We need a belt-driven linear axis for the catalogue, the kind that small machine builders bolt into their own transfer, loading and dispensing machines. It's the 150 size: a base 150 mm wide, 1,250 mm of stroke, lying flat, with a moving table that carries 30 kg. The load's centre can sit up to 100 mm above the table. Top speed is 4 m/s, and with the full load it should speed up and brake at 3 m/s² all day. Plan on 600 a year.

Customers often set two side by side, so keep it within 180 mm across with motor and sensors (the motor's leads don't count), 1,950 mm long and 30 kg. The table's top can't be more than 95 mm above their frame. Dust and dropped screws must stay out, and greasing mustn't mean opening anything. They need a home signal and a limit at each end from 24 V NPN slot sensors, with switching points they can shift.

Some things are fixed. The motor is the 750 W, 200 V servo they already run: 2.39 N m rated, 7.2 peak, 3,000 rpm, 112 mm long, 80 mm flange, 70 pilot, four holes on a 90 circle, 19 mm shaft with a 6 mm key. One motor turn must give 80 mm of travel. The frame takes M6 screws in two rows 136 mm apart: ten pairs at 150 mm pitch and one more pair 100 mm further on. The table needs eight M6 threads in two rows 120 mm apart, 35 and 60 mm either side of the middle, plus two 6 mm dowel holes on the middle line, 120 mm apart. We're a machining shop working mostly in aluminium. Our router takes a piece this long only corner to corner, and one person builds each axis at a bench.

---

**What 30 kg asks of the motor**

At 80 mm a turn and 95% efficiency, the rated 2.39 N m gives 2.39 × 2π / 0.08 × 0.95 = 178 N at the table, and the peak 7.2 N m gives 537 N. I allow 2.5 kg for the carriage, so 32.5 kg moves. Rated thrust would give 5.5 m/s²; after friction and the turning parts I count on 4.5. That covers the 3 m/s² asked for.

Top speed is another matter. At 4.5 m/s² a whole stroke peaks at √(4.5 × 1.25) = 2.4 m/s. Reaching 4 m/s with 30 kg takes peak torque: about 0.5 m to get there and 0.5 m to stop. It fits in the stroke, but the motor can't repeat it continuously. Full speed belongs to light loads, and the catalogue must say so.

**Folding the drive into 180 mm**

A motor straight on the drive shaft would need a 16-tooth pulley for 80 mm a turn at 5 mm pitch. Its tooth roots lie at a radius of 10.5 mm, while the keyway for a 19 mm shaft already reaches 12.3 mm. A larger pulley needs a reduction. A motor in line with the drive shaft also sticks out too far: 31 mm of housing, 35 mm of shaft and 112 mm of motor put its rear 178 mm from the centreline.

So the motor lies across the axis behind the drive shaft, with its body folded back over the centreline. A closed belt, 370 mm long and 15 mm wide, joins a 24-tooth motor pulley to a 36-tooth one. The main pulley has 24 teeth, 120 mm a turn, and 120 × 24/36 = 80 mm. The motor's rear comes to 81 mm on one side and the sensor brackets to 82 mm on the other.

The drive shaft is C45 with the main teeth cut in it. It runs in two sealed 6204 bearings in one through bore of a milled 6061 housing. A wave washer takes up their end play. The motor slides in slots to tension the short belt.

The main belt is 25 mm wide, polyurethane with steel cords, 3,240 mm long. I plan about 600 N in each run. At peak torque the two runs differ by 565 N. When the table starts out from the drive end, about 530 N of that comes off the short run beside it, which keeps some 70 N. The idler turns on two 6001 bearings in a yoke that two M6 screws draw back, with 5 mm of travel either way; two M5 screws then lock it to the base.

**Balls in the walls of the base**

Two bought 15-size rails would work. With 34 mm blocks between walls 106 mm apart, though, their centres would stand at most 72 mm apart. Setting the tracks into the walls themselves puts the ball rows 105 mm apart and leaves the middle free for the belt. The price is that we grind our own tracks, hardened and 1.55 m long. The brief names no grinder for that; one has to be found, here or outside, before release.

Base and carriage are 6063-T6 extrusions with hardened 100Cr6 strips pressed into seats, and the seats' lips are rolled over them. Each pair of tracks is then ground in one setting. Each side has one row of 4.5 mm balls in gothic arches, with four contacts a ball, so one row carries load up, down and sideways. Graded balls give 0.004 mm of preload.

Short of hitting the buffers, the worst case is a stop at peak torque: 30 kg × 16.5 m/s² acting 129 mm above the belt is 64 N m. Shared over the 52 balls in the uncrowned part of the tracks, that puts about 59 N on the outermost, and weight adds 6 N. Along a 45° contact this is 92 N, preload aside. I estimate 1,800 N before a track dents, still to be tested.

Each circuit holds 72 balls, which return through acetal tubes and turn in moulded caps. A spring wire keeps the loaded row in place when the carriage is off the base. One flush nipple in the table's side feeds both circuits through drilled ways.

**Closing a slot that the table runs through**

Bellows folding six to one would need about 250 mm at each end, where the carriage leaves 50 and 90 mm. That adds 360 mm and brings the axis to about 2,130 mm. A flat steel strip adds nothing. It is 74 mm wide and 0.15 mm thick, and lies over a 62 mm opening on magnetic strips. Inside the carriage it lifts over two rollers. A roller under each nose cap keeps it down, 0.7 mm clear of the seated strip, so it is never pinched.

The two side covers that seat the strip also carry a T-slot for M3 nuts. The sensor brackets slide in it, which sets the switching points. Sensor leads lie in a trough under the covers, pass through the drive plate and end at one M12 socket. The motor stands still, so no cable moves.

**How the pieces are made**

Base, covers, carriage and lid have constant sections, so they are extruded; milling and drilling add the holes, notches and pockets. The base is milled corner to corner on the router. Its raceway is milled along a flat bar screwed down through its margin and slit off last. End plates, housing and motor plate are milled 6061; pulleys are turned and hobbed. The flag, wiper plates, strip clamps, lead cover and motor nut bars are laser-cut 304. Return caps, turn guides, nose caps and the drive cover are moulded, with 1° of draft on their main walls.

**Building and opening it**

Raceways go in first, then balls, wires and caps. The carriage slides into the base, followed by the yoke and both end plates. A toothed plate drops into the carriage's open well; both belt ends are laid in from above, ten teeth each, and a cover is screwed over them. Side covers, strip, lid and nose caps come next, then the sensors, and the motor and short belt last. The short belt is reached by four screws behind the drive cover. Changing the main belt means taking off the lid, the strip and the two lifting rollers.

**Against the brief**

- Stroke 1,250 mm: met; the buffers touch 6 mm beyond each end.
- 80 mm a motor turn: met.
- 4 m/s: met for light loads (50 turns a second × 80 mm); with 30 kg only on peak torque.
- 3 m/s² with 30 kg: met at 4.5 by calculation.
- 30 kg centred 100 mm up: to be tested; by calculation a contact sees 92 N of the estimated 1,800.
- Length: met, 1,768.5 mm of 1,950. Width: met, 163 mm of 180. Table height: met, 84 mm of 95.
- Mass: met on an estimate of 25 kg against 30; to be weighed.
- Frame, table and motor interfaces: met, with rows 136 and 120 mm apart and four motor holes on a 90 circle; one frame screw lies under the far limit's bracket, which has to be slid aside to reach it and then set again.
- Home and limit signals: met. The limits trip about 4 mm past each end of the stroke, before the buffers.
- Greasing from outside: met; where a second axis stands on the nipple's side, its table has to be run out of the way first.
- Dust and dropped screws: to be tested. Magnets hold the strip, so it won't stop liquid.
- 600 a year, one person to an axis: not shown; the hours have to be timed on the first ones.

Some weak spots stay open. The load's inertia is an estimated 33 to 59 times the rotor's, so the drive must be tuned soft. If it then can't follow 3 m/s², the buyer has to be asked for a heavier rotor. The buffers should take 30 kg at 1.5 m/s once (½ × 32.5 × 1.5² = 37 J) and are then renewed. Full speed would bring 260 J, so the servo drive has to slow the table before the ends. If the mains fail, only its dynamic brake does; the speed left at the buffers has to be worked out, and above 1.5 m/s they must be larger. The motor's plugs stand 91 mm high, 7 mm above the table, so a load plate reaching more than about 260 mm from the table's centre toward the motor needs a riser.

design.py (build123d, millimetres) builds the pieces and their assembly, and ends with product, the parts list, where each made piece names the folder of its shop programs. Part 1 of 3:

FILE: design.py
"""Belt-driven linear axis, size 150: 1250 stroke, 80 mm a motor turn, 750 W servo motor, three slot sensors.

X runs along the base from its drive end, Z up from its underside; the sensors and the drive box are on the -Y side.
"""
import math

from build123d import *


# ---------------------------------------------------------------- axis
STROKE = 1250
OVERTRAVEL = 6
HOME_X = 130
PAYLOAD_KG = 30

# ---------------------------------------------------------------- screws and holes
PITCH = {2.5: 0.45, 3: 0.5, 4: 0.7, 5: 0.8, 6: 1, 12: 1}
TAP_DRILL = {2.5: 2.05, 3: 2.5, 4: 3.3, 5: 4.2, 6: 5, 12: 11}
CLEARANCE = {2.5: 2.9, 3: 3.4, 4: 4.5, 5: 5.5, 6: 6.6}
COUNTERBORE = {3: (6, 3.5), 5: (10, 5.5), 6: (11, 6.5)}
CAP_HEAD = {3: (5.5, 2.5), 4: (7, 3), 5: (8.5, 4), 6: (10, 5)}  # ISO 4762: head, key
BUTTON_HEAD = {2.5: (4.7, 1.4, 1.5), 3: (5.7, 1.65, 2)}  # ISO 7380: head, height, key
SINK_D = 6.72  # ISO 10642 M3
DOWEL_D, DOWEL_L, DOWEL_DEPTH = 5, 16, 9
LEAD_IN = 0.5
POINT = 0.3  # a drill's point, for each mm of diameter
SHEET = 1.5

# ---------------------------------------------------------------- ball guide
BALL_D = 4.5
ROW_Y, ROW_Z = 52.5, 29
ROW_GAP = 0.6  # ball centre to the face of each raceway
TURN_R = 6
BALLS_STRAIGHT, BALLS_TURN = 32, 4
# The raceways are pressed into their seats and the seats' lips rolled over them. Each pair of tracks is then ground in one setting,
# parallel within 0.005, and the balls are picked from grades 0.002 apart to give the preload.
RACE_W, RACE_T, RACE_PRESS, RACE_LEAD = 7.8, 4.4, 0.04, 0.3
RACE_SEAT = RACE_W - RACE_PRESS
ARCH_R, PRELOAD = 0.52 * BALL_D, 0.004  # gothic arch, four contacts at 45 degrees; the ball is this much larger than its track
ARCH_OFFSET = (ARCH_R - (BALL_D - PRELOAD) / 2) * math.sqrt(0.5)
MOUTH, MOUTH_L, CROWN, CROWN_L = 0.35, 3, 0.02, 12  # every track opens at its ends, and a carriage's takes up its load gradually
RELIEF_W, RELIEF_DEPTH = 1.5, 2.8  # holds grease, and passes the retaining wire
STAKE, STAKE_GROOVE, STAKE_LAND = 0.6, 0.45, 0.5  # a lip rolled over a chamfer, and the groove that its metal comes from
TURN_Y = ROW_Y - TURN_R
RETURN_Y = ROW_Y - 2 * TURN_R
TUBE_D, TUBE_BORE, TUBE_SEAT = 8, 5, 8.2  # the tube slides in, and the return caps hold it
TUBE_PORT, TUBE_GROOVE_W, TUBE_GROOVE_D, TUBE_MOUTH = 2, 4, 7, 5.8  # a groove takes the grease to the ports, however the tube lies
RETURN_L, RETURN_H, RETURN_BACK, RETURN_SIDE = 10.5, 10.4, 10.6, 5.9
RETURN_SCREW_Y, RETURN_SCREW_Z, RETURN_BOSS = -1.5, 7, 7
SPIGOT_SEAT, SPIGOT_PLAY, SPIGOT_H, SPIGOT_LEAD = 5.5, 0.05, 1.5, 0.3  # two spigots set each return cap in line with track and tube
COLLAR_D, COLLAR_H = 6.6, 1.2  # the wiper plate seats on these, and squeezes the wiper by a fifth
SCOOP_X, SCOOP_PLAY = 5.5, 0.3
# A spring wire keeps the loaded row in the carriage, leads it into each turn on a tangent, and sinks into the turn's wall.
WIRE_D, WIRE_PLAY, WIRE_SINK, WIRE_WRAP, WIRE_ROOM = 0.8, 0.1, 0.15, 150, 0.05
WIRE_R = TURN_R + BALL_D / 2 + WIRE_PLAY + WIRE_D / 2 + WIRE_SINK
GUIDE_R, GUIDE_L = TURN_R - TUBE_BORE / 2, 7.5
GATE_ROOM_W, GATE_ROOM_H, GATE_ROOM_DEPTH = 2.6, 2, 0.55
WIPER_T, WIPER_H, WIPER_BACK, WIPER_CORNER = 1.5, 22, 6.5, 4.5
WIPER_PRESS = 0.2  # the lip's reach into the track

# ---------------------------------------------------------------- base
BASE_L, BASE_W, BASE_H = STROKE + 300, 150, 56
BODY_W = 120
LEDGE_Z, LEDGE_CHAMFER, FOOT_CHAMFER = 42.5, 1.5, 1
BAND_Z, BAND_DEPTH = (14.5, 31), 1.5
LIP_Z, LIP_T = 46, 1.5
TROUGH_Z, WALL_IN, WALL_OUT = 40, 47, 53  # lead trough and the wall behind it
WALL_KNEE = 35.5
FLOOR_Z, GUTTER_Z, GUTTER_W = 16.5, 12, 37
CHAMBERS = [(-50, -30, 4, 12.5), (-15, 15, 3.5, 8.5), (30, 50, 4, 12.5)]
CHAMBER_R = 2
NOTCH_W, NOTCH_Z = 15, 32
BASE_RACE_L = BASE_L - 3  # it grows in hardening, and must not hold the end plates off
RACE_HOLE_D, RACE_HOLE_IN = CLEARANCE[2.5], 15  # beyond the balls' travel; they hold the strip while it is slit from its bar
FIXING_FIRST, FIXING_PITCH, FIXING_COUNT, FIXING_LAST = 45, 150, 10, 55
FIXING_ROWS, FIXING_D = 136, 7  # for M6 cap screws
FIXING_X = [FIXING_FIRST + k * FIXING_PITCH for k in range(FIXING_COUNT)] + [BASE_L - FIXING_LAST]
END_SCREWS = [(s * 67, z) for s in (-1, 1) for z in (10, 32)]
END_DOWELS = [(-56, 10), (56, 10)]
DOWEL_SLOT_L, DOWEL_SLOT_W = 1, DOWEL_D + 0.06  # each end plate takes its second dowel in a slot
END_THREAD = 16

# ---------------------------------------------------------------- side covers and dust strip
COVER_TOP, COVER_T, COVER_SKIRT, COVER_KNEE, COVER_CHAMFER = 63.5, 2.5, 53, 55.7, 1
COVER_L = BASE_L - 1
COVER_SCREW_Y = (WALL_IN + WALL_OUT) / 2
COVER_SCREW_PITCH, COVER_SCREW_COUNT, COVER_THREAD = 250, 7, 10
COVER_SCREW_X = [(k - (COVER_SCREW_COUNT - 1) / 2) * COVER_SCREW_PITCH for k in range(COVER_SCREW_COUNT)]
SLOT_Z, SLOT_MOUTH, SLOT_H, SLOT_DEPTH = 59, 3.2, 5.8, 5  # T-slot for ISO 4032 M3 nuts
OPENING_W, COVER_LIP_Z = 62, 58.5
MAGNET_Y, MAGNET_W, MAGNET_T, MAGNET_ROOM = 34.5, 4, 1.5, 0.1
STRIP_W, STRIP_T, STRIP_Z = 74, 0.15, 62
STRIP_SCREW_Y, STRIP_THREAD, STRIP_TAKE_UP = 31, 8, 4  # slots at both ends set the strip's slack
STRIP_CLAMP_L, STRIP_CLAMP_T, STRIP_CLAMP_IN = 9, 3, 5  # set back, so that a roller clears it with the buffers squeezed by 14

# ---------------------------------------------------------------- end plates and buffers
DRIVE_PLATE_T, END_PLATE_T = 15, 13
PLATE_Z, PLATE_TOP, PLATE_CHAMFER, PLATE_STEP_R = 1, 65, 0.8, 3.5
NUT_POCKET_L, NUT_POCKET_W = 7, 6
BELT_SLOT_L, BELT_SLOT_W = 33.5, 8.5
CHANNEL_W, CHANNEL_DEPTH, CHANNEL_MOUTH, CHANNEL_KNEE = 10, 10, (-53.5, 42), -43  # way for the sensor leads
SOCKET_Y, SOCKET_ROOM = 50.5, 16
LEAD_COVER_L, LEAD_COVER_H, LEAD_COVER_PITCH, LEAD_COVER_THREAD = 58, 25, 18, 6
EARTH_AT, EARTH_THREAD = (48.5, 20), 8.5
POST_Y, POST_Z, POST_D, POST_THREAD = 38, 49, 12, 14
BUFFER_D, BUFFER_L, BUFFER_STUD = 15, 20, 10

# ---------------------------------------------------------------- carriage
CARRIAGE_L, TABLE_W, TABLE_Z, TABLE_UNDER, TABLE_CHAMFER = 148, 150, 84, 65, 1.5
INSET_L = CARRIAGE_L - 0.6  # raceways and return tubes stay short of the return caps' seats
GROOVE_X, GROOVE_W, GROOVE_DEPTH = 20, 13, 1
TABLE_ROWS, TABLE_HOLES_X, TABLE_THREAD = 120, (-60, -35, 35, 60), 12
TABLE_DOWEL_D, TABLE_DOWEL_DEPTH = 6, 8  # 6 H7
WINDOW_X, WINDOW_Z, WINDOW_DEPTH, WINDOW_R = (-18.5, 9.5), (67, 75.5), 2, 1.5
FLAG_W, FLAG_BLADE, FLAG_Z, FLAG_R, FLAG_SEAT = 16, 14, (56.5, 74), 2, 2.5
FLAG_SCREW_X, FLAG_SCREW_Z = 5, 69.5
DECK_Z, DECK_W, RAMP_X, RAMP_Z = 73.5, 94, 37, 66.5  # channel that the strip passes through; it falls away toward both ends
NECK_W, SHOULDER_Y, SHOULDER_Z = 60, 45.5, 55
SLIDER_Z, BELLY_Z, VOID_Z = 18, 21, (33, 39)
WELL_W, WELL_Z = 44, 49  # the belt's ends are laid into this channel from above
GREASE_Y, GREASE_Z = (NECK_W + WELL_W) / 4, FLAG_SCREW_Z  # one nipple, on the side away from the flag, feeds both circuits through a cross way
LID_TOP, LID_CROWN, LID_UNDER, LID_W, LID_GAP = 83, 460, 80, 93, 76.4
LID_SCREW_X, LID_SCREW_Y, LID_SCREW_Z = 45, 42.1, 80.6
ROLLER_D, ROLLER_L, LIFT_ROLLER_L, ROLLER_BORE, PIN_D, PIN_L = 10, 75, WELL_W - 1, 4.1, 4, 84
LIFT_X, PRESS_X, LANDING_X = 25, 111, 135  # lifting rollers, hold-down rollers, and where the strip lies on its seats again
PRESS_GAP = 0.7  # a hold-down roller never pinches the strip on its seats
LIFT_Z, PRESS_Z = DECK_Z - PIN_D / 2, STRIP_Z + STRIP_T + PRESS_GAP + ROLLER_D / 2
ROLLER_ROOM = 76
ROLLER_WAY_W, ROLLER_WAY_IN, ROLLER_WAY_R = ROLLER_ROOM + 1.4, 9, 3.5  # a hold-down roller runs on into the drive plate while the buffers give
PIN_SLOT_L, PIN_SLOT_W = PIN_L - 1.6, PIN_D + 0.1
CLAMP_L, CLAMP_W, CLAMP_T, CLAMP_R, CLAMP_PLAY, CLAMP_TEETH = 107, 42, 7, 4.5, 0.2, 10  # teeth gripped at each end of the belt
CLAMP_SCREWS = [(x, y) for x in (-45, -15, 15, 45) for y in (-17, 17)]
CLAMP_GROOVE_DEPTH, CLAMP_GROOVE_R, CLAMP_GROOVE_EDGE = 2.1, 1.5, 0.4
CLAMP_COVER_T, CLAMP_CHANNEL_W, CLAMP_SQUEEZE = 5, 25.4, 0.1
NOSE_L, NOSE_W, NOSE_R, NOSE_WALL, NOSE_EDGE = 46, 149, 5, 2, 1.5
NOSE_Z = PLATE_TOP + 1  # the rim passes over end plate and strip clamp while the buffers give
NOSE_BAND, NOSE_STEP, NOSE_H, NOSE_ROOT_H, NOSE_TIP_H, NOSE_CHIN = 3, 0.8, 16.5, 15.5, 8.3, 1.2
NOSE_SCREW_Y, NOSE_SCREW_Z, NOSE_WAY_W = 53, 77.5, 7
NOSE_BOSS_L, NOSE_SLIT, NOSE_MOUTH = 7.5, 2.2, 3.55
NOSE_RIB, NOSE_JAW_GAP = 1.5, 1.5  # the jaws stand free of cheek and end stop, so that they spring apart for the pin
DRAFT = 1

# ---------------------------------------------------------------- belts and pulleys (S5M)
BELT_PITCH, BELT_T, TOOTH_H, TOOTH_W, CORD = 5, 3.35, 1.91, 3.25, 0.48  # each flank is an arc about the foot of the other, on the pitch line
MAIN_BELT_W, SHORT_BELT_W = 25, 15
SMALL_TEETH, LARGE_TEETH = 24, 36
GAP_DEPTH, GAP_TIP_R, GAP_ROOT_R, GAP_PLAY = 1.77, 0.55, 0.3, 0.02  # S5M groove, cut close for positioning; the belt's teeth seat on its floor
PULLEY_X, IDLER_X, PULLEY_Z = -55, 1505, 36
MAIN_FACE, SHORT_FACE = MAIN_BELT_W + 2, SHORT_BELT_W + 2
FLANGE_D, FLANGE_BORE, FLANGE_T, FLANGE_PRESS = 42, 33, 1.5, 0.05  # pressed on, then staked
HUB_D = 30
SHORT_BELT_Y, SHORT_CENTRES = -58.5, 109.58  # for a belt 370 long


def pitch_radius(teeth):
    return teeth * BELT_PITCH / (2 * math.pi)


def tip_radius(teeth):
    return round(pitch_radius(teeth) - CORD, 2)


BELT_BACK = BELT_T - TOOTH_H
BELT_LAND = PULLEY_Z + tip_radius(SMALL_TEETH)
BELT_SLOT_Z = [PULLEY_Z + s * 18.5 for s in (-1, 1)]

# ---------------------------------------------------------------- drive end
DRIVE_BEARING = (20, 47, 14, 28.6)  # 6204: bore, outside, width, inner ring
HOUSING_L, HOUSING_H, HOUSING_FRONT, HOUSING_BACK, HOUSING_CHAMFER = 80, 66, 31, 34.5, 2
THROAT_W, THROAT_H, THROAT_R, THROAT_DEPTH = 31, 46, 6.5, 36
HOUSING_SCREWS = [(y, z) for y in (-23, 23) for z in (-12, 12)]
HOUSING_DOWELS = [(24, -22), (24, 22)]
HOUSING_THREAD = 13.5
MOTOR_PLATE_SCREWS = [(x, z) for x in (-28, 28) for z in (-27, 27)]
MOTOR_PLATE_DOWELS = [(-32, 0), (32, 0)]
BEARING_COVER_D, BEARING_COVER_T, BEARING_COVER_SPIGOT, BEARING_COVER_PCD, BEARING_RELIEF = 66, 5, 1.5, 58, 41
WAVE_D, WAVE_BORE, WAVE_T, WAVE_COUNT, WAVE_PRESS = 46.5, 41, 0.5, 3, 0.2  # takes up the bearings' end play in a gap of 1.2 to 2.8
SHAFT_SHOULDER, SHAFT_NECK, SHAFT_END_D, SHAFT_STEP, SHAFT_END = 26, 19, 15, 42, 61.5
JOURNAL_PRESS, SLIP_FIT, SHAFT_THREAD = 0.01, 0.02, 16
SHAFT_KEY, SHAFT_KEY_Z = (5, 16, 3, 2.3), 52  # DIN 6885 A: width, length, depth in the shaft, depth in the hub
DRIVEN_L, DRIVEN_FACE, DRIVEN_RECESS_D, DRIVEN_RECESS = 26, 19, 22, 6
RETAINER_D, RETAINER_T = 20, 4
BOX_L, BOX_H, BOX_R, BOX_X, BOX_Z = 190, 80, 3, -110.5, 41
MOTOR_PLATE_T = 16
BOX_DEPTH, BOX_WALL, BOX_FACE, BOX_BOSS_D, BOX_RIB = 31, 2, 2.5, 7, 1.2
BOX_WALL_SCREWS = [(-4.5, -32.5), (-4.5, 32.5), (86.5, 32.5)]
BOX_SCREWS = BOX_WALL_SCREWS + [(0, 0)]  # the middle boss stands inside the belt and keeps the face off the pulleys
INSERT_D, INSERT_L = 4, 6
# 750 W servo motor: 80 flange, 70 pilot, four holes on a 90 circle, 19 shaft with a 6 key
MOTOR_SIZE, MOTOR_L, MOTOR_FLANGE_T, MOTOR_PILOT, MOTOR_PILOT_H, MOTOR_PCD = 80, 112, 8, 70, 3, 90
MOTOR_SHAFT_D, MOTOR_SHAFT_L, MOTOR_KEY, MOTOR_KEY_Z = 19, 35, (6, 22, 3.5, 2.8), 21
MOTOR_X = PULLEY_X - math.sqrt(SHORT_CENTRES**2 - (BOX_Z - PULLEY_Z) ** 2)
MOTOR_SLIDE, MOTOR_SLIDE_X, MOTOR_OPENING = 4, 1, 48  # belt take-up
NUT_BAR_W, NUT_BAR_T, NUT_SLOT_W, NUT_SLOT_DEPTH = 11, 5, 11.6, 6
MOTOR_HUB_L, MOTOR_SET_Z, MOTOR_SET_ANGLES = 12, 5, (120, 240)
PLINTH_W, PLINTH_H, PLINTH_L = 52, 3, 27
POWER_PLUG, ENCODER_PLUG = (21, 8.5, 24), (15.5, 7, 20)  # width, height, length
POWER_PLUG_AT, ENCODER_PLUG_AT = (-12, 70), (11.75, 98)  # beside the motor's axis, behind its flange
COUPLER_D, COUPLER_L, COUPLER_Y = 16, 40, 150

# ---------------------------------------------------------------- idler
IDLER_BEARING = (12, 28, 8, 17.1)  # 6001: bore, outside, width, inner ring
IDLER_W, IDLER_LAND, IDLER_SEAT = MAIN_FACE + 2 * FLANGE_T, 25, IDLER_BEARING[1] - 0.02  # about N7, for an outer ring that turns
SPACER_D, SPACER_T = 16, 2
YOKE_NOSE, YOKE_BRIDGE, YOKE_BACK, YOKE_W, YOKE_GAP, YOKE_TOP, YOKE_R = 12, 24, 38, 61, 34.2, 48, 4.5
YOKE_TONGUE, YOKE_TONGUE_W = 3, GUTTER_W - 0.4
LOCK_X, LOCK_Y, LOCK_TRAVEL, LOCK_THREAD, DRAW_Y = 20, 24, 10, 9, 10
AXLE_FLAT, AXLE_FLAT_W = 1, 8

# ---------------------------------------------------------------- sensors (EE-SX674 outline)
SENSOR_L, SENSOR_W, SENSOR_H, SENSOR_SLOT, SENSOR_TAB, SENSOR_ARM, SENSOR_BODY_H = 21.5, 13.6, 15.5, 5, (7, 3), 7, 7
SENSOR_HOLE, SENSOR_PIN_L, SENSOR_PIN_Z, SENSOR_PIN_PITCH = 3.5, 7.5, 3.5, 2.54
SENSOR_PLUG = (9, 11, 3.6)
SENSOR_Y = -(TABLE_W / 2 - FLAG_SEAT + SHEET / 2)
BRACKET_L, BRACKET_W, BRACKET_H, BRACKET_SCREW_X, BRACKET_GAP = 53, 22, 16.5, 22.5, 0.25
BRACKET_COLLAR_H = 1.2  # drawn collars lengthen the sensor's threads
# Each bracket slides in the side cover's slot: that sets its switching point, and clears the base's fixing screws for their key.
BRACKETS = [(HOME_X + shift + way * (BRACKET_L / 2 + BRACKET_GAP), way) for shift, way in ((0, -1), (0, 1), (STROKE, 1))]  # near limit, home, far limit
LEAD_D = 2.4

SHORT_POST_L = HOME_X - OVERTRAVEL - CARRIAGE_L / 2 - BUFFER_L
LONG_POST_L = BASE_L - (HOME_X + STROKE + OVERTRAVEL + CARRIAGE_L / 2) - BUFFER_L

UP, DOWN, RIGHT, LEFT, BACK, FRONT = (0, 0, 1), (0, 0, -1), (1, 0, 0), (-1, 0, 0), (0, 1, 0), (0, -1, 0)
SIDES = (-1, 1)
STANDING = (Align.CENTER, Align.CENTER, Align.MIN)
HANGING = (Align.CENTER, Align.CENTER, Align.MAX)


# ================================================================ sketches and hole features
def on_face(point, normal):
    """A place whose Z is the outward normal of a face."""
    return Plane(point, x_dir=(0, 1, 0) if normal[0] else (1, 0, 0), z_dir=normal).location


def polar(radius, angle):
    return radius * math.cos(math.radians(angle)), radius * math.sin(math.radians(angle))


def both_sides(half):
    return half + [(-p[0], *p[1:]) for p in reversed(half)]


def flipped(corners):
    return [(r, -z) for r, z in reversed(corners)]


def rectangle(x0, x1, y0, y1, r=0):
    return [(x0, y0, r), (x1, y0, r), (x1, y1, r), (x0, y1, r)]


def profile(corners, voids=(), plane=Plane.XY):
    """A sketch through corners (u, v) or (u, v, radius), less its voids."""
    with BuildSketch(plane) as sketch:
        for k, loop in enumerate([corners, *voids]):
            Polygon(*[p[:2] for p in loop], align=None, mode=Mode.SUBTRACT if k else Mode.ADD)
            for u, v, r in [p for p in loop if len(p) > 2 and p[2]]:
                fillet(sketch.vertices().sort_by_distance((u, v, 0))[0], r)
    return sketch.sketch


def drilled(points, normal, d, depth):
    with Locations(*[on_face(p, normal) for p in points]):
        Cylinder(d / 2, depth, align=HANGING, mode=Mode.SUBTRACT)


def sunk(points, normal, d, mouth):
    with Locations(*[on_face(p, normal) for p in points]):
        Cone(d / 2, mouth / 2, (mouth - d) / 2, align=HANGING, mode=Mode.SUBTRACT)


def pointed(points, normal, d, depth):
    drilled(points, normal, d, depth)
    with Locations(*[on_face(p, normal) * Pos(0, 0, -depth) for p in points]):
        Cone(0, d / 2, POINT * d, align=HANGING, mode=Mode.SUBTRACT)


def pilot_depth(size, thread):
    return thread + 2.5 * PITCH[size]


def tapped(points, normal, size, thread):
    drilled(points, normal, TAP_DRILL[size], pilot_depth(size, thread))
    drilled(points, normal, size, thread)


def counterbored(points, normal, size, through):
    drilled(points, normal, CLEARANCE[size], through)
    drilled(points, normal, *COUNTERBORE[size])


def reamed(points, normal, d, depth):
    drilled(points, normal, d, depth)
    sunk(points, normal, d, d + 2 * LEAD_IN)


def turned(corners):
    """Revolves a section (radius, z) about Z."""
    revolve(profile(corners, plane=Plane.XZ), Axis.Z)


def s5m_tooth(depth, play=0):
    """The belt's land is x = 0, and the tooth points to -X."""
    with BuildSketch() as tooth:
        add(profile(rectangle(-depth, CORD / 2, -TOOTH_W, TOOTH_W)))
        for s in SIDES:
            with Locations((CORD, s * TOOTH_W / 2)):
                Circle(TOOTH_W + play, mode=Mode.INTERSECT)
    return tooth.sketch


def toothed_rim(teeth, z0, z1):
    r, gap = tip_radius(teeth), s5m_tooth(GAP_DEPTH, GAP_PLAY)
    with BuildSketch(Plane.XY.offset(z0)) as rim:
        Circle(r)
        with PolarLocations(r, teeth):
            add(gap, mode=Mode.SUBTRACT)
        fillet(rim.vertices().filter_by(lambda v: Vector(v).length > r - GAP_DEPTH / 2), GAP_TIP_R)
        fillet(rim.vertices().filter_by(lambda v: Vector(v).length < r - GAP_DEPTH / 2), GAP_ROOT_R)
    extrude(rim.sketch, z1 - z0)


def hub_keyway(bore, key, length):
    extrude(profile(rectangle(0, bore / 2 + key[3], -key[0] / 2, key[0] / 2)), length, dir=UP, mode=Mode.SUBTRACT)


def shaft_keyway(d, key, z):
    with BuildSketch(Plane.YZ.offset(d / 2 - key[2])) as slot:
        with Locations((0, z)):
            SlotOverall(key[1], key[0], rotation=90)
    extrude(slot.sketch, key[0], mode=Mode.SUBTRACT)


# ================================================================ base, raceways, covers
def raceway_seat(face, way, stock, rolled):
    """The corners of a seat in the wall y = face, from its lower edge to its upper; it sinks toward way."""
    side = RACE_SEAT / 2 - stock
    edge = [(0, side)]
    if rolled:
        groove = side + STAKE_LAND
        edge = [(STAKE, side), (0, side - STAKE), (0, groove), (STAKE_GROOVE, groove + STAKE_GROOVE), (0, groove + 2 * STAKE_GROOVE)]
    upper = [(RACE_T - stock, side), *edge]
    return [(face + way * y, ROW_Z - z) for y, z in reversed(upper)] + [(face + way * y, ROW_Z + z) for y, z in upper]


def base_section(stock=0, rolled=False):
    """Outline and chambers of the extrusion; stock is what is left in the raceway seats for milling."""
    side, body, wall = BASE_W / 2, BODY_W / 2, ROW_Y + ROW_GAP
    half = [
        (side - FOOT_CHAMFER, 0), (side, FOOT_CHAMFER), (side, BAND_Z[0]), (side - BAND_DEPTH, BAND_Z[0] + BAND_DEPTH), (side - BAND_DEPTH, BAND_Z[1] - BAND_DEPTH),
        (side, BAND_Z[1]), (side, LEDGE_Z - LEDGE_CHAMFER), (side - LEDGE_CHAMFER, LEDGE_Z), (body, LEDGE_Z), (body, LIP_Z), (body - LIP_T, LIP_Z),
        (body - LIP_T, TROUGH_Z, 1), (WALL_OUT, TROUGH_Z, 1), (WALL_OUT, BASE_H), (WALL_IN, BASE_H), (WALL_IN, WALL_KNEE + wall - WALL_IN), (wall, WALL_KNEE),
        *reversed(raceway_seat(wall, 1, stock, rolled)),
        (wall, FLOOR_Z, CHAMBER_R), (GUTTER_W / 2, FLOOR_Z), (GUTTER_W / 2, GUTTER_Z, 1),
    ]
    return both_sides(half), [rectangle(*c, CHAMBER_R) for c in CHAMBERS]


BASE_FIXINGS = [(x, s * FIXING_ROWS / 2, NOTCH_Z) for s in SIDES for x in FIXING_X]
BASE_COVER_HOLES = [(BASE_L / 2 + x, s * COVER_SCREW_Y, BASE_H) for s in SIDES for x in COVER_SCREW_X]
BASE_LOCK_HOLES = [(IDLER_X + LOCK_X, s * LOCK_Y, FLOOR_Z) for s in SIDES]
BASE_ENDS = [(0, LEFT), (BASE_L, RIGHT)]


def make_base(rolled=True):
    with BuildPart() as base:
        extrude(profile(*base_section(rolled=rolled), Plane.YZ), BASE_L, dir=RIGHT)
        with BuildSketch(Plane.XY.offset(NOTCH_Z)):
            with Locations(*[(x, math.copysign(BASE_W / 2, y)) for x, y, _ in BASE_FIXINGS]):
                SlotCenterToCenter(BASE_W - FIXING_ROWS, NOTCH_W, rotation=90)
        extrude(amount=LEDGE_Z - NOTCH_Z, mode=Mode.SUBTRACT)
        drilled(BASE_FIXINGS, UP, FIXING_D, NOTCH_Z)
        tapped(BASE_COVER_HOLES, UP, 3, COVER_THREAD)
        tapped(BASE_LOCK_HOLES, UP, 5, LOCK_THREAD)
        for x, normal in BASE_ENDS:
            tapped([(x, *p) for p in END_SCREWS], normal, 6, END_THREAD)
            reamed([(x, *p) for p in END_DOWELS], normal, DOWEL_D, DOWEL_DEPTH)
    return base.part


def track_flank(length, crowned):
    """(radius, x) along a flank of the arch, from end to end."""
    end = length / 2
    half = [(ARCH_R, end - CROWN_L), (ARCH_R + CROWN, end - MOUTH_L)] if crowned else [(ARCH_R, end - MOUTH_L)]
    half.append((ARCH_R + MOUTH, end))
    return flipped(half) + half


def raceway(length, crowned):
    """A hardened strip along X with its track in the face z = 0."""
    side, flank = RACE_W / 2, track_flank(length, crowned)
    with BuildPart() as track:
        for s, mode in zip(SIDES, (Mode.ADD, Mode.INTERSECT)):
            centre = Plane((0, s * ARCH_OFFSET, ROW_GAP + ARCH_OFFSET), x_dir=UP, z_dir=BACK)
            revolve(profile([(0, -length / 2), *flank, (0, length / 2)], plane=centre), Axis(centre.origin, RIGHT), mode=mode)
    with BuildPart() as strip:
        extrude(profile(both_sides([(side - RACE_LEAD, -RACE_T), (side, RACE_LEAD - RACE_T), (side, -STAKE), (side - STAKE, 0)]), plane=Plane.YZ), length / 2, both=True)
        Box(length, RELIEF_W, RELIEF_DEPTH, align=HANGING, mode=Mode.SUBTRACT)
        add(track.part, mode=Mode.SUBTRACT)
    return strip.part


RACE_HOLES = [(e * (BASE_RACE_L / 2 - RACE_HOLE_IN), 0, 0) for e in SIDES]


def make_base_raceway():
    with BuildPart() as strip:
        add(raceway(BASE_RACE_L, False))
        drilled(RACE_HOLES, UP, RACE_HOLE_D, RACE_T)
    return strip.part


def make_carriage_raceway():
    return raceway(INSET_L, True)


def cover_section():
    edge, body, seat = OPENING_W / 2, BODY_W / 2, ROLLER_WAY_W / 2  # the hold-down rollers run in the strip's seat
    under, skirt = COVER_TOP - COVER_T, WALL_OUT + 0.4
    mouth, room, back = SLOT_MOUTH / 2, SLOT_H / 2, body - SLOT_DEPTH
    magnet, floor = [MAGNET_Y + s * (MAGNET_W + MAGNET_ROOM) / 2 for s in SIDES], STRIP_Z - MAGNET_T - MAGNET_ROOM
    return [
        (edge, COVER_LIP_Z, 0.5), (seat + 1, COVER_LIP_Z), (seat + 3, under), (WALL_IN - 1, under, 1), (WALL_IN - 1, BASE_H), (skirt, BASE_H), (skirt, COVER_SKIRT),
        (body - COVER_CHAMFER, COVER_SKIRT), (body, COVER_KNEE), (body, SLOT_Z - mouth), (body - LIP_T, SLOT_Z - mouth), (body - LIP_T, SLOT_Z - room), (back, SLOT_Z - room),
        (back, SLOT_Z + room), (body - LIP_T, SLOT_Z + room), (body - LIP_T, SLOT_Z + mouth), (body, SLOT_Z + mouth), (body, COVER_TOP - COVER_CHAMFER), (body - COVER_CHAMFER, COVER_TOP),
        (seat, COVER_TOP), (seat, STRIP_Z), (magnet[1], STRIP_Z), (magnet[1], floor), (magnet[0], floor), (magnet[0], STRIP_Z), (edge, STRIP_Z, 0.5),
    ]


COVER_HOLES = [(x, COVER_SCREW_Y, COVER_TOP) for x in COVER_SCREW_X]


def make_side_cover():
    with BuildPart() as cover:
        extrude(profile(cover_section(), plane=Plane.YZ), COVER_L / 2, both=True)
        drilled(COVER_HOLES, UP, CLEARANCE[3], COVER_TOP - BASE_H)
        sunk(COVER_HOLES, UP, CLEARANCE[3], SINK_D)
    return cover.part


def make_magnetic_strip():
    with BuildPart() as strip:
        Box(COVER_L, MAGNET_W, MAGNET_T, align=HANGING)
    return strip.part


STRIP_CLAMP_X = (STRIP_CLAMP_IN - DRIVE_PLATE_T, BASE_L + END_PLATE_T - STRIP_CLAMP_IN)


def make_dust_strip():
    """Flat spring strip. It takes its own elastic line over the four rollers, pressing each with about 1 N, and crowns 2 under the lid."""
    supports = both_sides([(LIFT_X, LIFT_Z + ROLLER_D / 2 - STRIP_Z), (PRESS_X, PRESS_GAP), (LANDING_X, 0)])
    ends = [x + s * STRIP_CLAMP_L / 2 for x, s in zip(STRIP_CLAMP_X, SIDES)]
    with BuildPart() as strip:
        with BuildSketch(Plane.XZ):
            with BuildLine():
                for t in (0, STRIP_T):
                    Spline(*[(HOME_X + x, z + t) for x, z in sorted(supports)], tangents=[(1, 0), (1, 0)])
                for s, end in zip(SIDES, ends):
                    Polyline((HOME_X + s * LANDING_X, 0), (end, 0), (end, STRIP_T), (HOME_X + s * LANDING_X, STRIP_T))
            make_face()
        extrude(amount=STRIP_W / 2, both=True)
        with BuildSketch():
            with Locations(*[(x, s * STRIP_SCREW_Y) for x in STRIP_CLAMP_X for s in SIDES]):
                SlotCenterToCenter(STRIP_TAKE_UP, CLEARANCE[3])
        extrude(amount=STRIP_T, mode=Mode.SUBTRACT)
    return strip.part


STRIP_CLAMP_OUTLINE = rectangle(-STRIP_CLAMP_L / 2, STRIP_CLAMP_L / 2, -STRIP_W / 2, STRIP_W / 2, 1)
STRIP_CLAMP_HOLES = [(0, s * STRIP_SCREW_Y, STRIP_CLAMP_T) for s in SIDES]


def make_strip_clamp():
    with BuildPart() as clamp:
        extrude(profile(STRIP_CLAMP_OUTLINE), STRIP_CLAMP_T, dir=UP)
        drilled(STRIP_CLAMP_HOLES, UP, CLEARANCE[3], STRIP_CLAMP_T)
        sunk(STRIP_CLAMP_HOLES, UP, CLEARANCE[3], SINK_D)
    return clamp.part


# ================================================================ end plates: the face on the base is x = 0
PLATE_OUTLINE = both_sides([(BASE_W / 2, PLATE_Z, 1), (BASE_W / 2, LEDGE_Z, 1), (BODY_W / 2, LEDGE_Z, PLATE_STEP_R), (BODY_W / 2, PLATE_TOP, 1)])
STRIP_SEAT_W = STRIP_W + 1
ROLLER_WAY = rectangle(-ROLLER_WAY_IN, ROLLER_WAY_IN, -ROLLER_WAY_W / 2, ROLLER_WAY_W / 2, ROLLER_WAY_R)
POSTS = [(s * POST_Y, POST_Z) for s in SIDES]
DRAW_SCREWS = [(s * DRAW_Y, PULLEY_Z) for s in SIDES]
LEAD_COVER_HOLES = [(0, s * LEAD_COVER_PITCH / 2) for s in SIDES]
CHANNEL_PATH = [CHANNEL_MOUTH, (CHANNEL_KNEE, PULLEY_Z), (SOCKET_Y, PULLEY_Z)]


def about_pulley(points):
    return [(u, PULLEY_Z + v) for u, v in points]


def at_x(x, points):
    return [(x, *p) for p in points]


def strip_clamp_holes(outer):
    return [(outer - math.copysign(STRIP_CLAMP_IN, outer), s * STRIP_SCREW_Y, STRIP_Z) for s in SIDES]


def plate_blank(outer):
    """What both end plates have; outer is the x of the face that looks away from the base."""
    out = RIGHT if outer > 0 else LEFT
    with BuildPart() as plate:
        extrude(profile(PLATE_OUTLINE, plane=Plane.YZ), abs(outer), dir=out)
        chamfer([e for face in plate.faces().filter_by(Axis.X) for e in face.edges()], PLATE_CHAMFER)
        with Locations((outer / 2, 0, STRIP_Z)):
            Box(abs(outer), STRIP_SEAT_W, PLATE_TOP - STRIP_Z, align=STANDING, mode=Mode.SUBTRACT)
        tapped(strip_clamp_holes(outer), UP, 3, STRIP_THREAD)
        counterbored(at_x(outer, END_SCREWS), out, 6, abs(outer))
        counterbored(at_x(outer, POSTS), out, 5, abs(outer))
        reamed(at_x(0, END_DOWELS[:1]), (-out[0], 0, 0), DOWEL_D, DOWEL_DEPTH)
        for width, depth, taper in ((DOWEL_SLOT_W, DOWEL_DEPTH, 0), (DOWEL_SLOT_W + 2 * LEAD_IN, LEAD_IN, 45)):
            with BuildSketch(Plane((0, *END_DOWELS[1]), x_dir=BACK, z_dir=out)) as slot:
                SlotCenterToCenter(DOWEL_SLOT_L, width)
            extrude(slot.sketch, depth, taper=taper, mode=Mode.SUBTRACT)
    return plate.part


def make_drive_plate():
    with BuildPart() as plate:
        add(plate_blank(-DRIVE_PLATE_T))
        extrude(profile(ROLLER_WAY, plane=Plane.XY.offset(STRIP_Z)), PLATE_TOP - STRIP_Z, dir=UP, mode=Mode.SUBTRACT)
        with BuildSketch(Plane.YZ):
            with Locations(*[(0, z) for z in BELT_SLOT_Z]):
                SlotOverall(BELT_SLOT_L, BELT_SLOT_W)
        extrude(amount=-DRIVE_PLATE_T, mode=Mode.SUBTRACT)
        with BuildSketch(Plane.YZ):
            for a, b in zip(CHANNEL_PATH, CHANNEL_PATH[1:]):
                SlotCenterPoint(((a[0] + b[0]) / 2, (a[1] + b[1]) / 2), b, CHANNEL_W)
            with Locations(CHANNEL_PATH[-1]):
                Circle(SOCKET_ROOM / 2)
        extrude(amount=-CHANNEL_DEPTH, mode=Mode.SUBTRACT)
        drilled([(0, SOCKET_Y, PULLEY_Z)], RIGHT, 12, DRIVE_PLATE_T)  # M12 x 1 for the sensor socket
        counterbored(at_x(0, about_pulley(HOUSING_SCREWS)), RIGHT, 6, DRIVE_PLATE_T)
        reamed(at_x(-DRIVE_PLATE_T, about_pulley(HOUSING_DOWELS)), LEFT, DOWEL_D, DOWEL_DEPTH)
        tapped(at_x(0, about_pulley(LEAD_COVER_HOLES)), RIGHT, 3, LEAD_COVER_THREAD)
        tapped([(-DRIVE_PLATE_T, *EARTH_AT)], LEFT, 4, EARTH_THREAD)
    return plate.part


def make_end_plate():
    with BuildPart() as plate:
        add(plate_blank(END_PLATE_T))
        counterbored(at_x(END_PLATE_T, DRAW_SCREWS), RIGHT, 6, END_PLATE_T)
        # pockets through which the sensors' nuts enter the slots
        with Locations(*[(0, s * BODY_W / 2, SLOT_Z) for s in SIDES]):
            with BuildPart(mode=Mode.PRIVATE) as pocket:
                Box(2 * NUT_POCKET_L, 2 * SLOT_DEPTH + NUT_POCKET_W, NUT_POCKET_W + 0.02)
                fillet(pocket.edges(), NUT_POCKET_W / 2)
            add(pocket.part, mode=Mode.SUBTRACT)
    return plate.part


LEAD_COVER_OUTLINE = rectangle(-LEAD_COVER_L / 2, LEAD_COVER_L / 2, -LEAD_COVER_H / 2, LEAD_COVER_H / 2, 3)


def make_lead_cover():
    with BuildPart() as cover:
        extrude(profile(LEAD_COVER_OUTLINE), SHEET, dir=UP)
        drilled([(*p, SHEET) for p in LEAD_COVER_HOLES], UP, CLEARANCE[3], SHEET)
    return cover.part


def buffer_post(length):
    with BuildPart() as post:
        Cylinder(POST_D / 2, length, align=STANDING)
        chamfer(post.edges().filter_by(GeomType.CIRCLE), LEAD_IN)
        tapped([(0, 0, length)], UP, 5, POST_THREAD)
        tapped([(0, 0, 0)], DOWN, 5, POST_THREAD)
    return post.part


def make_short_post():
    return buffer_post(SHORT_POST_L)


def make_long_post():
    return buffer_post(LONG_POST_L)


# ================================================================ carriage
def carriage_section(stock=0, rolled=False):
    """Outline and void of the extrusion; stock is what is left on the table and in the raceway seats."""
    face, neck, side, top = ROW_Y - ROW_GAP, NECK_W / 2, TABLE_W / 2, TABLE_Z + stock
    step, knee = BELLY_Z - SLIDER_Z, WALL_KNEE - 0.5
    half = [
        (neck, BELLY_Z), (neck + step, SLIDER_Z), (face - step, SLIDER_Z), (face, BELLY_Z), *raceway_seat(face, -1, stock, rolled),
        (face, knee), (SHOULDER_Y, knee + face - SHOULDER_Y), (SHOULDER_Y, SHOULDER_Z, 1), (neck, SHOULDER_Z, 2), (neck, TABLE_UNDER, 1),
        (side, TABLE_UNDER), (side, TABLE_Z - TABLE_CHAMFER), (side - TABLE_CHAMFER - stock, top), (DECK_W / 2, top), (DECK_W / 2, DECK_Z),
        (WELL_W / 2, DECK_Z), (WELL_W / 2, WELL_Z, 0.5),
    ]
    return both_sides(half), [rectangle(-WELL_W / 2, WELL_W / 2, *VOID_Z, 2)]


TABLE_HOLES = [(x, s * TABLE_ROWS / 2, TABLE_Z) for s in SIDES for x in TABLE_HOLES_X]
TABLE_DOWELS = [(0, s * TABLE_ROWS / 2, TABLE_Z) for s in SIDES]
LID_HOLES = [(e * LID_SCREW_X, s * LID_SCREW_Y) for e in SIDES for s in SIDES]
RETURN_HOLES = [(s * (TURN_Y + RETURN_SCREW_Y), ROW_Z + v * RETURN_SCREW_Z) for s in SIDES for v in SIDES]
NOSE_HOLES = [(s * NOSE_SCREW_Y, NOSE_SCREW_Z) for s in SIDES]
FLAG_SEAT_Y = TABLE_W / 2 - FLAG_SEAT
WINDOW = rectangle(*WINDOW_X, *WINDOW_Z, WINDOW_R)
FLAG_POCKET = rectangle(-FLAG_W / 2 - 0.2, FLAG_W / 2 + 0.2, TABLE_UNDER - 2 * WINDOW_R, FLAG_Z[1] + 0.2, WINDOW_R)
SEAT_FLOOR_Y, CLAMP_SEAT_Z = ROW_Y - ROW_GAP - RACE_T, BELT_LAND - CLAMP_T
END_FACE_THREAD, FLAG_THREAD, GREASE_THREAD, GREASE_PLUG_PROUD, SPIGOT_DEPTH = 8, 6, 7.5, 0.5, SPIGOT_H + 0.2
GREASE_WAY_L, GREASE_RISER_L = FLAG_SEAT_Y - GREASE_Y - 0.5, GREASE_Z - BELLY_Z - 0.75


def clamp_outline(play=0):
    x, y = (CLAMP_L + play) / 2, (CLAMP_W + play) / 2
    return rectangle(-x, x, -y, y, CLAMP_R + play / 2)


def at_z(z, points):
    return [(*p, z) for p in points]


def make_carriage(rolled=True):
    with BuildPart() as carriage:
        extrude(profile(*carriage_section(rolled=rolled), Plane.YZ), CARRIAGE_L / 2, both=True)
        # table
        with Locations(*[(e * GROOVE_X, 0, TABLE_Z) for e in SIDES]):
            Box(GROOVE_W, TABLE_W, GROOVE_DEPTH, align=HANGING, mode=Mode.SUBTRACT)
        tapped(TABLE_HOLES, UP, 6, TABLE_THREAD)
        reamed(TABLE_DOWELS, UP, TABLE_DOWEL_D, TABLE_DOWEL_DEPTH)
        # seat of the belt clamp
        extrude(profile(clamp_outline(CLAMP_PLAY), plane=Plane.XY.offset(CLAMP_SEAT_Z)), WELL_Z - CLAMP_SEAT_Z, dir=UP, mode=Mode.SUBTRACT)
        drilled(at_z(CLAMP_SEAT_Z, CLAMP_SCREWS), UP, 4, CLAMP_SEAT_Z - VOID_Z[1])
        # strip channel: lid, ramps, pins of the lifting rollers
        drilled(at_z(DECK_Z, LID_HOLES), UP, 3, DECK_Z - TABLE_UNDER)
        for e in SIDES:
            ramp = [(e * RAMP_X, DECK_Z), (e * CARRIAGE_L / 2, RAMP_Z), (e * CARRIAGE_L / 2, DECK_Z)]
            extrude(profile(ramp, plane=Plane.XZ), ROLLER_ROOM / 2, both=True, mode=Mode.SUBTRACT)
        with BuildSketch(Plane.XY.offset(DECK_Z)):
            with Locations(*[(e * LIFT_X, 0) for e in SIDES]):
                SlotCenterToCenter(PIN_SLOT_L, PIN_SLOT_W, rotation=90)
        extrude(amount=-PIN_D, mode=Mode.SUBTRACT)
        # end faces: return bores, seats and threads for the return caps, threads for the nose caps
        drilled([(CARRIAGE_L / 2, s * RETURN_Y, ROW_Z) for s in SIDES], RIGHT, TUBE_SEAT, CARRIAGE_L)
        for e in SIDES:
            sunk([(e * CARRIAGE_L / 2, s * RETURN_Y, ROW_Z) for s in SIDES], (e, 0, 0), TUBE_SEAT, TUBE_SEAT + 2 * LEAD_IN)
            tapped(at_x(e * CARRIAGE_L / 2, RETURN_HOLES + NOSE_HOLES), (e, 0, 0), 3, END_FACE_THREAD)
            drilled(at_x(e * CARRIAGE_L / 2, RETURN_HOLES), (e, 0, 0), SPIGOT_SEAT, SPIGOT_DEPTH)
        # sides: window and flag seat
        for s in SIDES:
            side = Plane.XZ.offset(-s * TABLE_W / 2)
            extrude(profile(WINDOW, plane=side), WINDOW_DEPTH, dir=(0, -s, 0), mode=Mode.SUBTRACT)
            extrude(profile(FLAG_POCKET, plane=side), FLAG_SEAT, dir=(0, -s, 0), mode=Mode.SUBTRACT)
            tapped([(e * FLAG_SCREW_X, s * FLAG_SEAT_Y, FLAG_SCREW_Z) for e in SIDES], (0, s, 0), 2.5, FLAG_THREAD)
        # grease ways: in from the nipple, down a plugged riser, and across through both return bores; the raceways close its ends
        for mouth, normal, length in (((0, FLAG_SEAT_Y, GREASE_Z), BACK, GREASE_WAY_L), ((0, GREASE_Y, BELLY_Z), DOWN, GREASE_RISER_L)):
            drilled([mouth], normal, 5, GREASE_THREAD)
            pointed([mouth], normal, TAP_DRILL[5], length)
        drilled([(0, SEAT_FLOOR_Y, ROW_Z)], BACK, TAP_DRILL[5], 2 * SEAT_FLOOR_Y)
    return carriage.part


def make_return_tube():
    with BuildPart() as tube:
        Cylinder(TUBE_D / 2, INSET_L)
        Cylinder(TUBE_D / 2, TUBE_GROOVE_W, mode=Mode.SUBTRACT)
        Cylinder(TUBE_GROOVE_D / 2, TUBE_GROOVE_W)
        Hole(TUBE_BORE / 2)
        for s in SIDES:
            sunk([(0, 0, s * INSET_L / 2)], (0, 0, s), TUBE_BORE, TUBE_MOUTH)
        drilled([(0, TUBE_D / 2, 0)], BACK, TUBE_PORT, TUBE_D)
    return tube.part


def make_ball_retainer():
    """The middles of the two turns lie on X, and the loaded row toward +Y."""
    end, y = CARRIAGE_L / 2, WIRE_R - WIRE_SINK
    with BuildPart() as wire:
        with BuildLine() as path:
            Line((-end, y), (end, y))
            for e in SIDES:
                JernArc((e * end, y), (e, 0), WIRE_R, -e * WIRE_WRAP)
        with BuildSketch(path.wire() ^ 0):
            Circle(WIRE_D / 2)
        sweep(path=path.wire())
    return wire.part


# The return cap, turn guide, wiper and wiper plate stand on z = 0, with the middle of the turn at the origin and the loaded row at +X.
RETURN_SCREWS = [(RETURN_SCREW_Y, v * RETURN_SCREW_Z) for v in SIDES]


def ball_way():
    """The room in a return cap: half a rounded disc for the balls, a groove for the retaining wire, and the seat of the turn guide."""
    r = TUBE_BORE / 2
    with BuildPart() as way:
        with BuildSketch():
            with Locations((TURN_R, 0)):
                Circle(r + 0.05)
            Rectangle(TURN_R, 2 * r + 0.1, align=(Align.MIN, Align.CENTER))
        revolve(axis=Axis.Y)
        extrude(profile(rectangle(-2 * TURN_R, 2 * TURN_R, -r, r)), 2 * TURN_R, dir=UP, taper=DRAFT, mode=Mode.INTERSECT)
        with Locations((-WIRE_SINK, 0, 0)):
            Cylinder(WIRE_R + WIRE_D / 2 + WIRE_ROOM, WIRE_D + 4 * WIRE_ROOM, rotation=(90, 0, 0))
        split(bisect_by=Plane.XY)
        add(turn_guide(0.05))
        with BuildSketch():  # room for the guide's gate mark, either way round
            Rectangle(GATE_ROOM_W, GUIDE_L + 2 * GATE_ROOM_DEPTH)
        extrude(amount=GATE_ROOM_H, taper=DRAFT)
    return way.part


def turn_guide(play):
    with BuildPart() as guide:
        Cylinder(GUIDE_R + play, 2 * GUIDE_L, rotation=(90, 0, 0))
        extrude(profile(rectangle(-TURN_R, TURN_R, -GUIDE_L / 2 - play, GUIDE_L / 2 + play)), TURN_R, dir=UP, taper=DRAFT, mode=Mode.INTERSECT)
    return guide.part


def make_turn_guide():
    return turn_guide(0)


def return_cap_pins():
    """The drafted screw holes."""
    with BuildPart() as pins:
        with Locations(*at_z(-SPIGOT_H, RETURN_SCREWS)):
            Cone(CLEARANCE[3] / 2 + 0.1, CLEARANCE[3] / 2 - 0.05, SPIGOT_H + RETURN_L + COLLAR_H, align=STANDING)
    return pins.part

def make_return_cap():
    parting, scoop, spigot = Plane.XY.offset(SCOOP_X), BALL_D / 2 - SCOOP_PLAY, (SPIGOT_SEAT - SPIGOT_PLAY) / 2
    with BuildPart() as cap:
        for way, depth in ((UP, RETURN_L - SCOOP_X), (DOWN, SCOOP_X)):
            extrude(profile(rectangle(-RETURN_BACK, RETURN_SIDE, -RETURN_H / 2, RETURN_H / 2, 1), plane=parting), depth, dir=way, taper=DRAFT)
            with BuildSketch(parting):
                with Locations((RETURN_SCREW_Y, 0)):
                    SlotCenterToCenter(2 * RETURN_SCREW_Z, RETURN_BOSS, rotation=90)
            extrude(amount=depth, dir=way, taper=DRAFT)
        with BuildSketch(parting):  # reaches into the base's track, and backs the wire there
            with Locations((TURN_R, 0)):
                Circle(scoop)
        extrude(amount=RETURN_L - SCOOP_X, taper=DRAFT)
        with Locations(*RETURN_SCREWS):
            Cylinder(spigot, SPIGOT_H, align=HANGING)
        chamfer(cap.edges().group_by(Axis.Z)[0], SPIGOT_LEAD)
        with Locations(*at_z(RETURN_L, RETURN_SCREWS)):
            Cone(COLLAR_D / 2, COLLAR_D / 2 - 0.05, COLLAR_H, align=STANDING)
        add(ball_way(), mode=Mode.SUBTRACT)
        bevel = [(-WIPER_BACK, RETURN_L), (-RETURN_BACK, RETURN_L), (-RETURN_BACK, SCOOP_X + 1)]
        extrude(profile(bevel, plane=Plane.XZ), RETURN_H, both=True, mode=Mode.SUBTRACT)
        add(return_cap_pins(), mode=Mode.SUBTRACT)
    return cap.part


def above_and_below(half):
    return half + [(p[0], -p[1], *p[2:]) for p in reversed(half)]


def wiper_outline():
    """A tongue between the return cap's collars, shoulders against them, and a lip in the track."""
    room, lip, flank = COLLAR_D / 2 + 0.2, BALL_D / 2 + WIPER_PRESS, WIPER_H / 2 - WIPER_CORNER
    tongue, shoulder, top = RETURN_SCREW_Z - room, RETURN_SCREW_Y + room, RETURN_SCREW_Z + 0.5
    return above_and_below([(-WIPER_BACK, -tongue, 1), (shoulder, -tongue, 0.5), (shoulder, -top, 0.5), (RETURN_SIDE + flank - top, -top), (RETURN_SIDE, -flank),
                            (RETURN_SIDE, -lip), (TURN_R + lip, -lip, ARCH_R)])


def make_wiper():
    with BuildPart() as wiper:
        extrude(profile(wiper_outline()), WIPER_T, dir=UP)
    return wiper.part


WIPER_PLATE_OUTLINE = above_and_below([(-WIPER_BACK, -WIPER_H / 2, 3), (RETURN_SIDE - WIPER_CORNER, -WIPER_H / 2, 2), (RETURN_SIDE, WIPER_CORNER - WIPER_H / 2, 2)])


def make_wiper_plate():
    with BuildPart() as plate:
        extrude(profile(WIPER_PLATE_OUTLINE), SHEET, dir=UP)
        drilled(at_z(SHEET, RETURN_SCREWS), UP, CLEARANCE[3], SHEET)
    return plate.part


CLAMP_GROOVES = [k * BELT_PITCH for k in range(-CLAMP_TEETH, CLAMP_TEETH + 1)]


def make_belt_clamp():
    """Toothed plate for an S5M belt, whose land lies on z = 0."""
    side, edge = TOOTH_W / 2, CLAMP_GROOVE_EDGE
    groove = profile(both_sides([(side, -CLAMP_GROOVE_DEPTH, CLAMP_GROOVE_R), (side, -edge), (side + edge, 0)]))
    with BuildPart() as clamp:
        extrude(profile(clamp_outline()), CLAMP_T, dir=DOWN)
        with BuildSketch(Plane.XZ):
            with Locations(*[(x, 0) for x in CLAMP_GROOVES]):
                add(groove)
        extrude(amount=CLAMP_W / 2, both=True, mode=Mode.SUBTRACT)
        drilled(at_z(0, CLAMP_SCREWS), UP, CLEARANCE[4], CLAMP_T)
    return clamp.part


CLAMP_CHANNEL_DEPTH = BELT_BACK - CLAMP_SQUEEZE


def make_belt_clamp_cover():
    """Its lands, at z = 0, seat on the toothed plate; its channel centres the belt and presses it into the grooves."""
    with BuildPart() as cover:
        extrude(profile(clamp_outline()), CLAMP_COVER_T, dir=UP)
        Box(CLAMP_L, CLAMP_CHANNEL_W, CLAMP_CHANNEL_DEPTH, align=STANDING, mode=Mode.SUBTRACT)
        drilled(at_z(CLAMP_COVER_T, CLAMP_SCREWS), UP, CLEARANCE[4], CLAMP_COVER_T)
    return cover.part


def lid_section():
    side, gap = LID_W / 2, LID_GAP / 2
    with BuildSketch(Plane.YZ) as section:
        add(profile(both_sides([(gap, LID_UNDER, 1), (gap, DECK_Z), (side, DECK_Z), (side, LID_TOP + 1)])))
        with Locations((0, LID_TOP - LID_CROWN)):
            Circle(LID_CROWN, mode=Mode.INTERSECT)
    return section.sketch


def make_carriage_lid():
    with BuildPart() as lid:
        extrude(lid_section(), CARRIAGE_L / 2, both=True)
        drilled(at_z(LID_TOP, LID_HOLES), UP, CLEARANCE[3], LID_TOP - DECK_Z)
        sunk(at_z(LID_SCREW_Z + 1, LID_HOLES), UP, CLEARANCE[3], SINK_D + 2)
    return lid.part


def nose_body(inset):
    """The nose cap's outer form, or what lies inset inside it. Its root is at x = 0 and its rim at z = 0."""
    side, tip = NOSE_W / 2 - NOSE_STEP - inset, NOSE_L - inset
    plan = [(-NOSE_R, -side), (tip, -side, NOSE_R - inset), (tip, side, NOSE_R - inset), (-NOSE_R, side)]
    slope = (NOSE_ROOT_H - NOSE_TIP_H) / (NOSE_L - NOSE_BAND)
    roof = [(0, 0), (NOSE_L + 1, 0), (NOSE_L + 1, NOSE_TIP_H - slope - inset), (0, NOSE_ROOT_H + slope * NOSE_BAND - inset)]
    floor = NOSE_SCREW_Z - NOSE_Z - NOSE_WAY_W / 2 + 0.5 - inset
    with BuildPart() as nose:
        extrude(profile(plan), NOSE_H, dir=UP, taper=DRAFT)
        extrude(profile(roof, plane=Plane.XZ), NOSE_W, both=True, mode=Mode.INTERSECT)
        if inset < NOSE_EDGE:
            fillet(nose.faces().filter_by(lambda f: f.normal_at().Z > 0.9).edges().filter_by(lambda e: e.center().X > 1), NOSE_EDGE - inset)
        for s in SIDES:  # ways for the screws and their key
            way = rectangle(NOSE_BAND - 2 * inset, NOSE_L + 2, s * NOSE_SCREW_Y - NOSE_WAY_W / 2 - inset, s * NOSE_SCREW_Y + NOSE_WAY_W / 2 + inset)
            extrude(profile(way, plane=Plane.XY.offset(floor)), NOSE_H, dir=UP, taper=-DRAFT, mode=Mode.SUBTRACT)
    return nose.part


def make_nose_cap():
    pin_x, pin_z, rib = PRESS_X - CARRIAGE_L / 2, PRESS_Z - NOSE_Z, ROLLER_ROOM / 2
    jaw, slit, stop = NOSE_BOSS_L / 2, NOSE_SLIT / 2, PIN_L / 2 + NOSE_WALL
    walls = [(-1, NOSE_BAND, rib, NOSE_W), (-1, pin_x - jaw - NOSE_JAW_GAP, rib, rib + NOSE_RIB),  # root wall, cheek beside the strip
             (pin_x - jaw, pin_x - slit, rib, rib + NOSE_RIB), (pin_x + slit, pin_x + jaw, rib, rib + NOSE_RIB),  # jaws of the pin
             (pin_x - jaw, pin_x + jaw, PIN_L / 2 + 0.4, stop)]  # its end stop
    with BuildPart() as room:
        add(nose_body(NOSE_WALL))
        for s in SIDES:
            for x0, x1, y0, y1 in walls:
                extrude(profile(rectangle(x0, x1, *sorted((s * y0, s * y1)))), NOSE_H, dir=UP, taper=-DRAFT / 2, mode=Mode.SUBTRACT)
    with BuildPart() as cap:
        with BuildSketch(Plane.YZ):
            Trapezoid(NOSE_W, NOSE_H, 90 - DRAFT, align=(Align.CENTER, Align.MIN))
        extrude(amount=NOSE_BAND - 0.3)
        add(nose_body(0))
        add(room.part, mode=Mode.SUBTRACT)
        extrude(profile([(NOSE_L - NOSE_CHIN, 0), (NOSE_L, 0), (NOSE_L, NOSE_CHIN)], plane=Plane.XZ), NOSE_W / 2, both=True, mode=Mode.SUBTRACT)
        with BuildSketch(Plane.XZ):  # the pin snaps in from below
            with Locations((pin_x, pin_z)):
                Circle(PIN_D / 2 + 0.02)
                Rectangle(NOSE_MOUTH, 2 * pin_z, align=(Align.CENTER, Align.MAX))
            with Locations((pin_x, 0)):
                Trapezoid(NOSE_MOUTH + 2 * LEAD_IN, LEAD_IN, 45, align=(Align.CENTER, Align.MIN))
        extrude(amount=PIN_L / 2 + 0.2, both=True, mode=Mode.SUBTRACT)
        drilled([(0, y, z - NOSE_Z) for y, z in NOSE_HOLES], LEFT, CLEARANCE[3], NOSE_BAND + 1)
    return cap.part


def roller(length):
    with BuildPart() as part:
        Cylinder(ROLLER_D / 2, length)
        chamfer(part.edges().filter_by(GeomType.CIRCLE), LEAD_IN)
        Hole(ROLLER_BORE / 2)
    return part.part


def make_strip_roller():
    return roller(ROLLER_L)


def make_lifting_roller():
    return roller(LIFT_ROLLER_L)


def make_roller_pin():
    with BuildPart() as pin:
        Cylinder(PIN_D / 2, PIN_L)
        chamfer(pin.edges().filter_by(GeomType.CIRCLE), LEAD_IN)
    return pin.part


# ================================================================ sensors
FLAG_OUTLINE = both_sides([(FLAG_BLADE / 2, FLAG_Z[0] - FLAG_SCREW_Z, 0.5), (FLAG_BLADE / 2, TABLE_UNDER - 1 - FLAG_SCREW_Z), (FLAG_W / 2, TABLE_UNDER + 1 - FLAG_SCREW_Z),
                           (FLAG_W / 2, FLAG_Z[1] - FLAG_SCREW_Z, FLAG_R)])
FLAG_HOLES = [(s * FLAG_SCREW_X, 0, CLEARANCE[2.5]) for s in SIDES]


def make_sensor_flag():
    with BuildPart() as flag:
        extrude(profile(FLAG_OUTLINE), SHEET, dir=UP)
        for x, y, d in FLAG_HOLES:
            drilled([(x, y, SHEET)], UP, d, SHEET)
    return flag.part


# Threads at both ends of the shelf let one bracket take its sensor either way round.
BRACKET_THREADS = [(e * (BRACKET_L / 2 - SENSOR_HOLE), SENSOR_Y + BODY_W / 2 + s * SENSOR_HOLE) for e in SIDES for s in SIDES]
BRACKET_HOLES = [(e * BRACKET_SCREW_X, SLOT_Z - LIP_Z) for e in SIDES]


def make_sensor_bracket():
    angle = [(-BRACKET_W, 0), (0, 0, 2 * SHEET), (0, BRACKET_H), (-SHEET, BRACKET_H), (-SHEET, SHEET, SHEET), (-BRACKET_W, SHEET)]
    with BuildPart() as bracket:
        extrude(profile(angle, plane=Plane.YZ), BRACKET_L / 2, both=True)
        with Locations(*BRACKET_THREADS):
            Cylinder((3 + SHEET) / 2, BRACKET_COLLAR_H, align=HANGING)
        drilled(at_z(SHEET, BRACKET_THREADS), UP, 3, SHEET + BRACKET_COLLAR_H)
        drilled([(x, 0, z) for x, z in BRACKET_HOLES], BACK, CLEARANCE[3], SHEET)
    return bracket.part


# ================================================================ drive end: Z is the axis of each turning piece, and points to the front
BEARING_COVER_HOLES = [polar(BEARING_COVER_PCD / 2, 45 + 90 * k) for k in range(4)]
HOUSING_OUTLINE = both_sides([(HOUSING_L / 2 - HOUSING_CHAMFER, -HOUSING_H / 2), (HOUSING_L / 2, HOUSING_CHAMFER - HOUSING_H / 2),
                              (HOUSING_L / 2, HOUSING_H / 2 - HOUSING_CHAMFER), (HOUSING_L / 2 - HOUSING_CHAMFER, HOUSING_H / 2)])
THROAT = rectangle(-THROAT_H / 2, THROAT_H / 2, -THROAT_W / 2, THROAT_W / 2, THROAT_R)
HOUSING_FOOT_HOLES = [(HOUSING_L / 2, z, -y) for y, z in HOUSING_SCREWS]
HOUSING_FOOT_DOWELS = [(HOUSING_L / 2, z, -y) for y, z in HOUSING_DOWELS]
BEARING_COVER_THREAD = 9
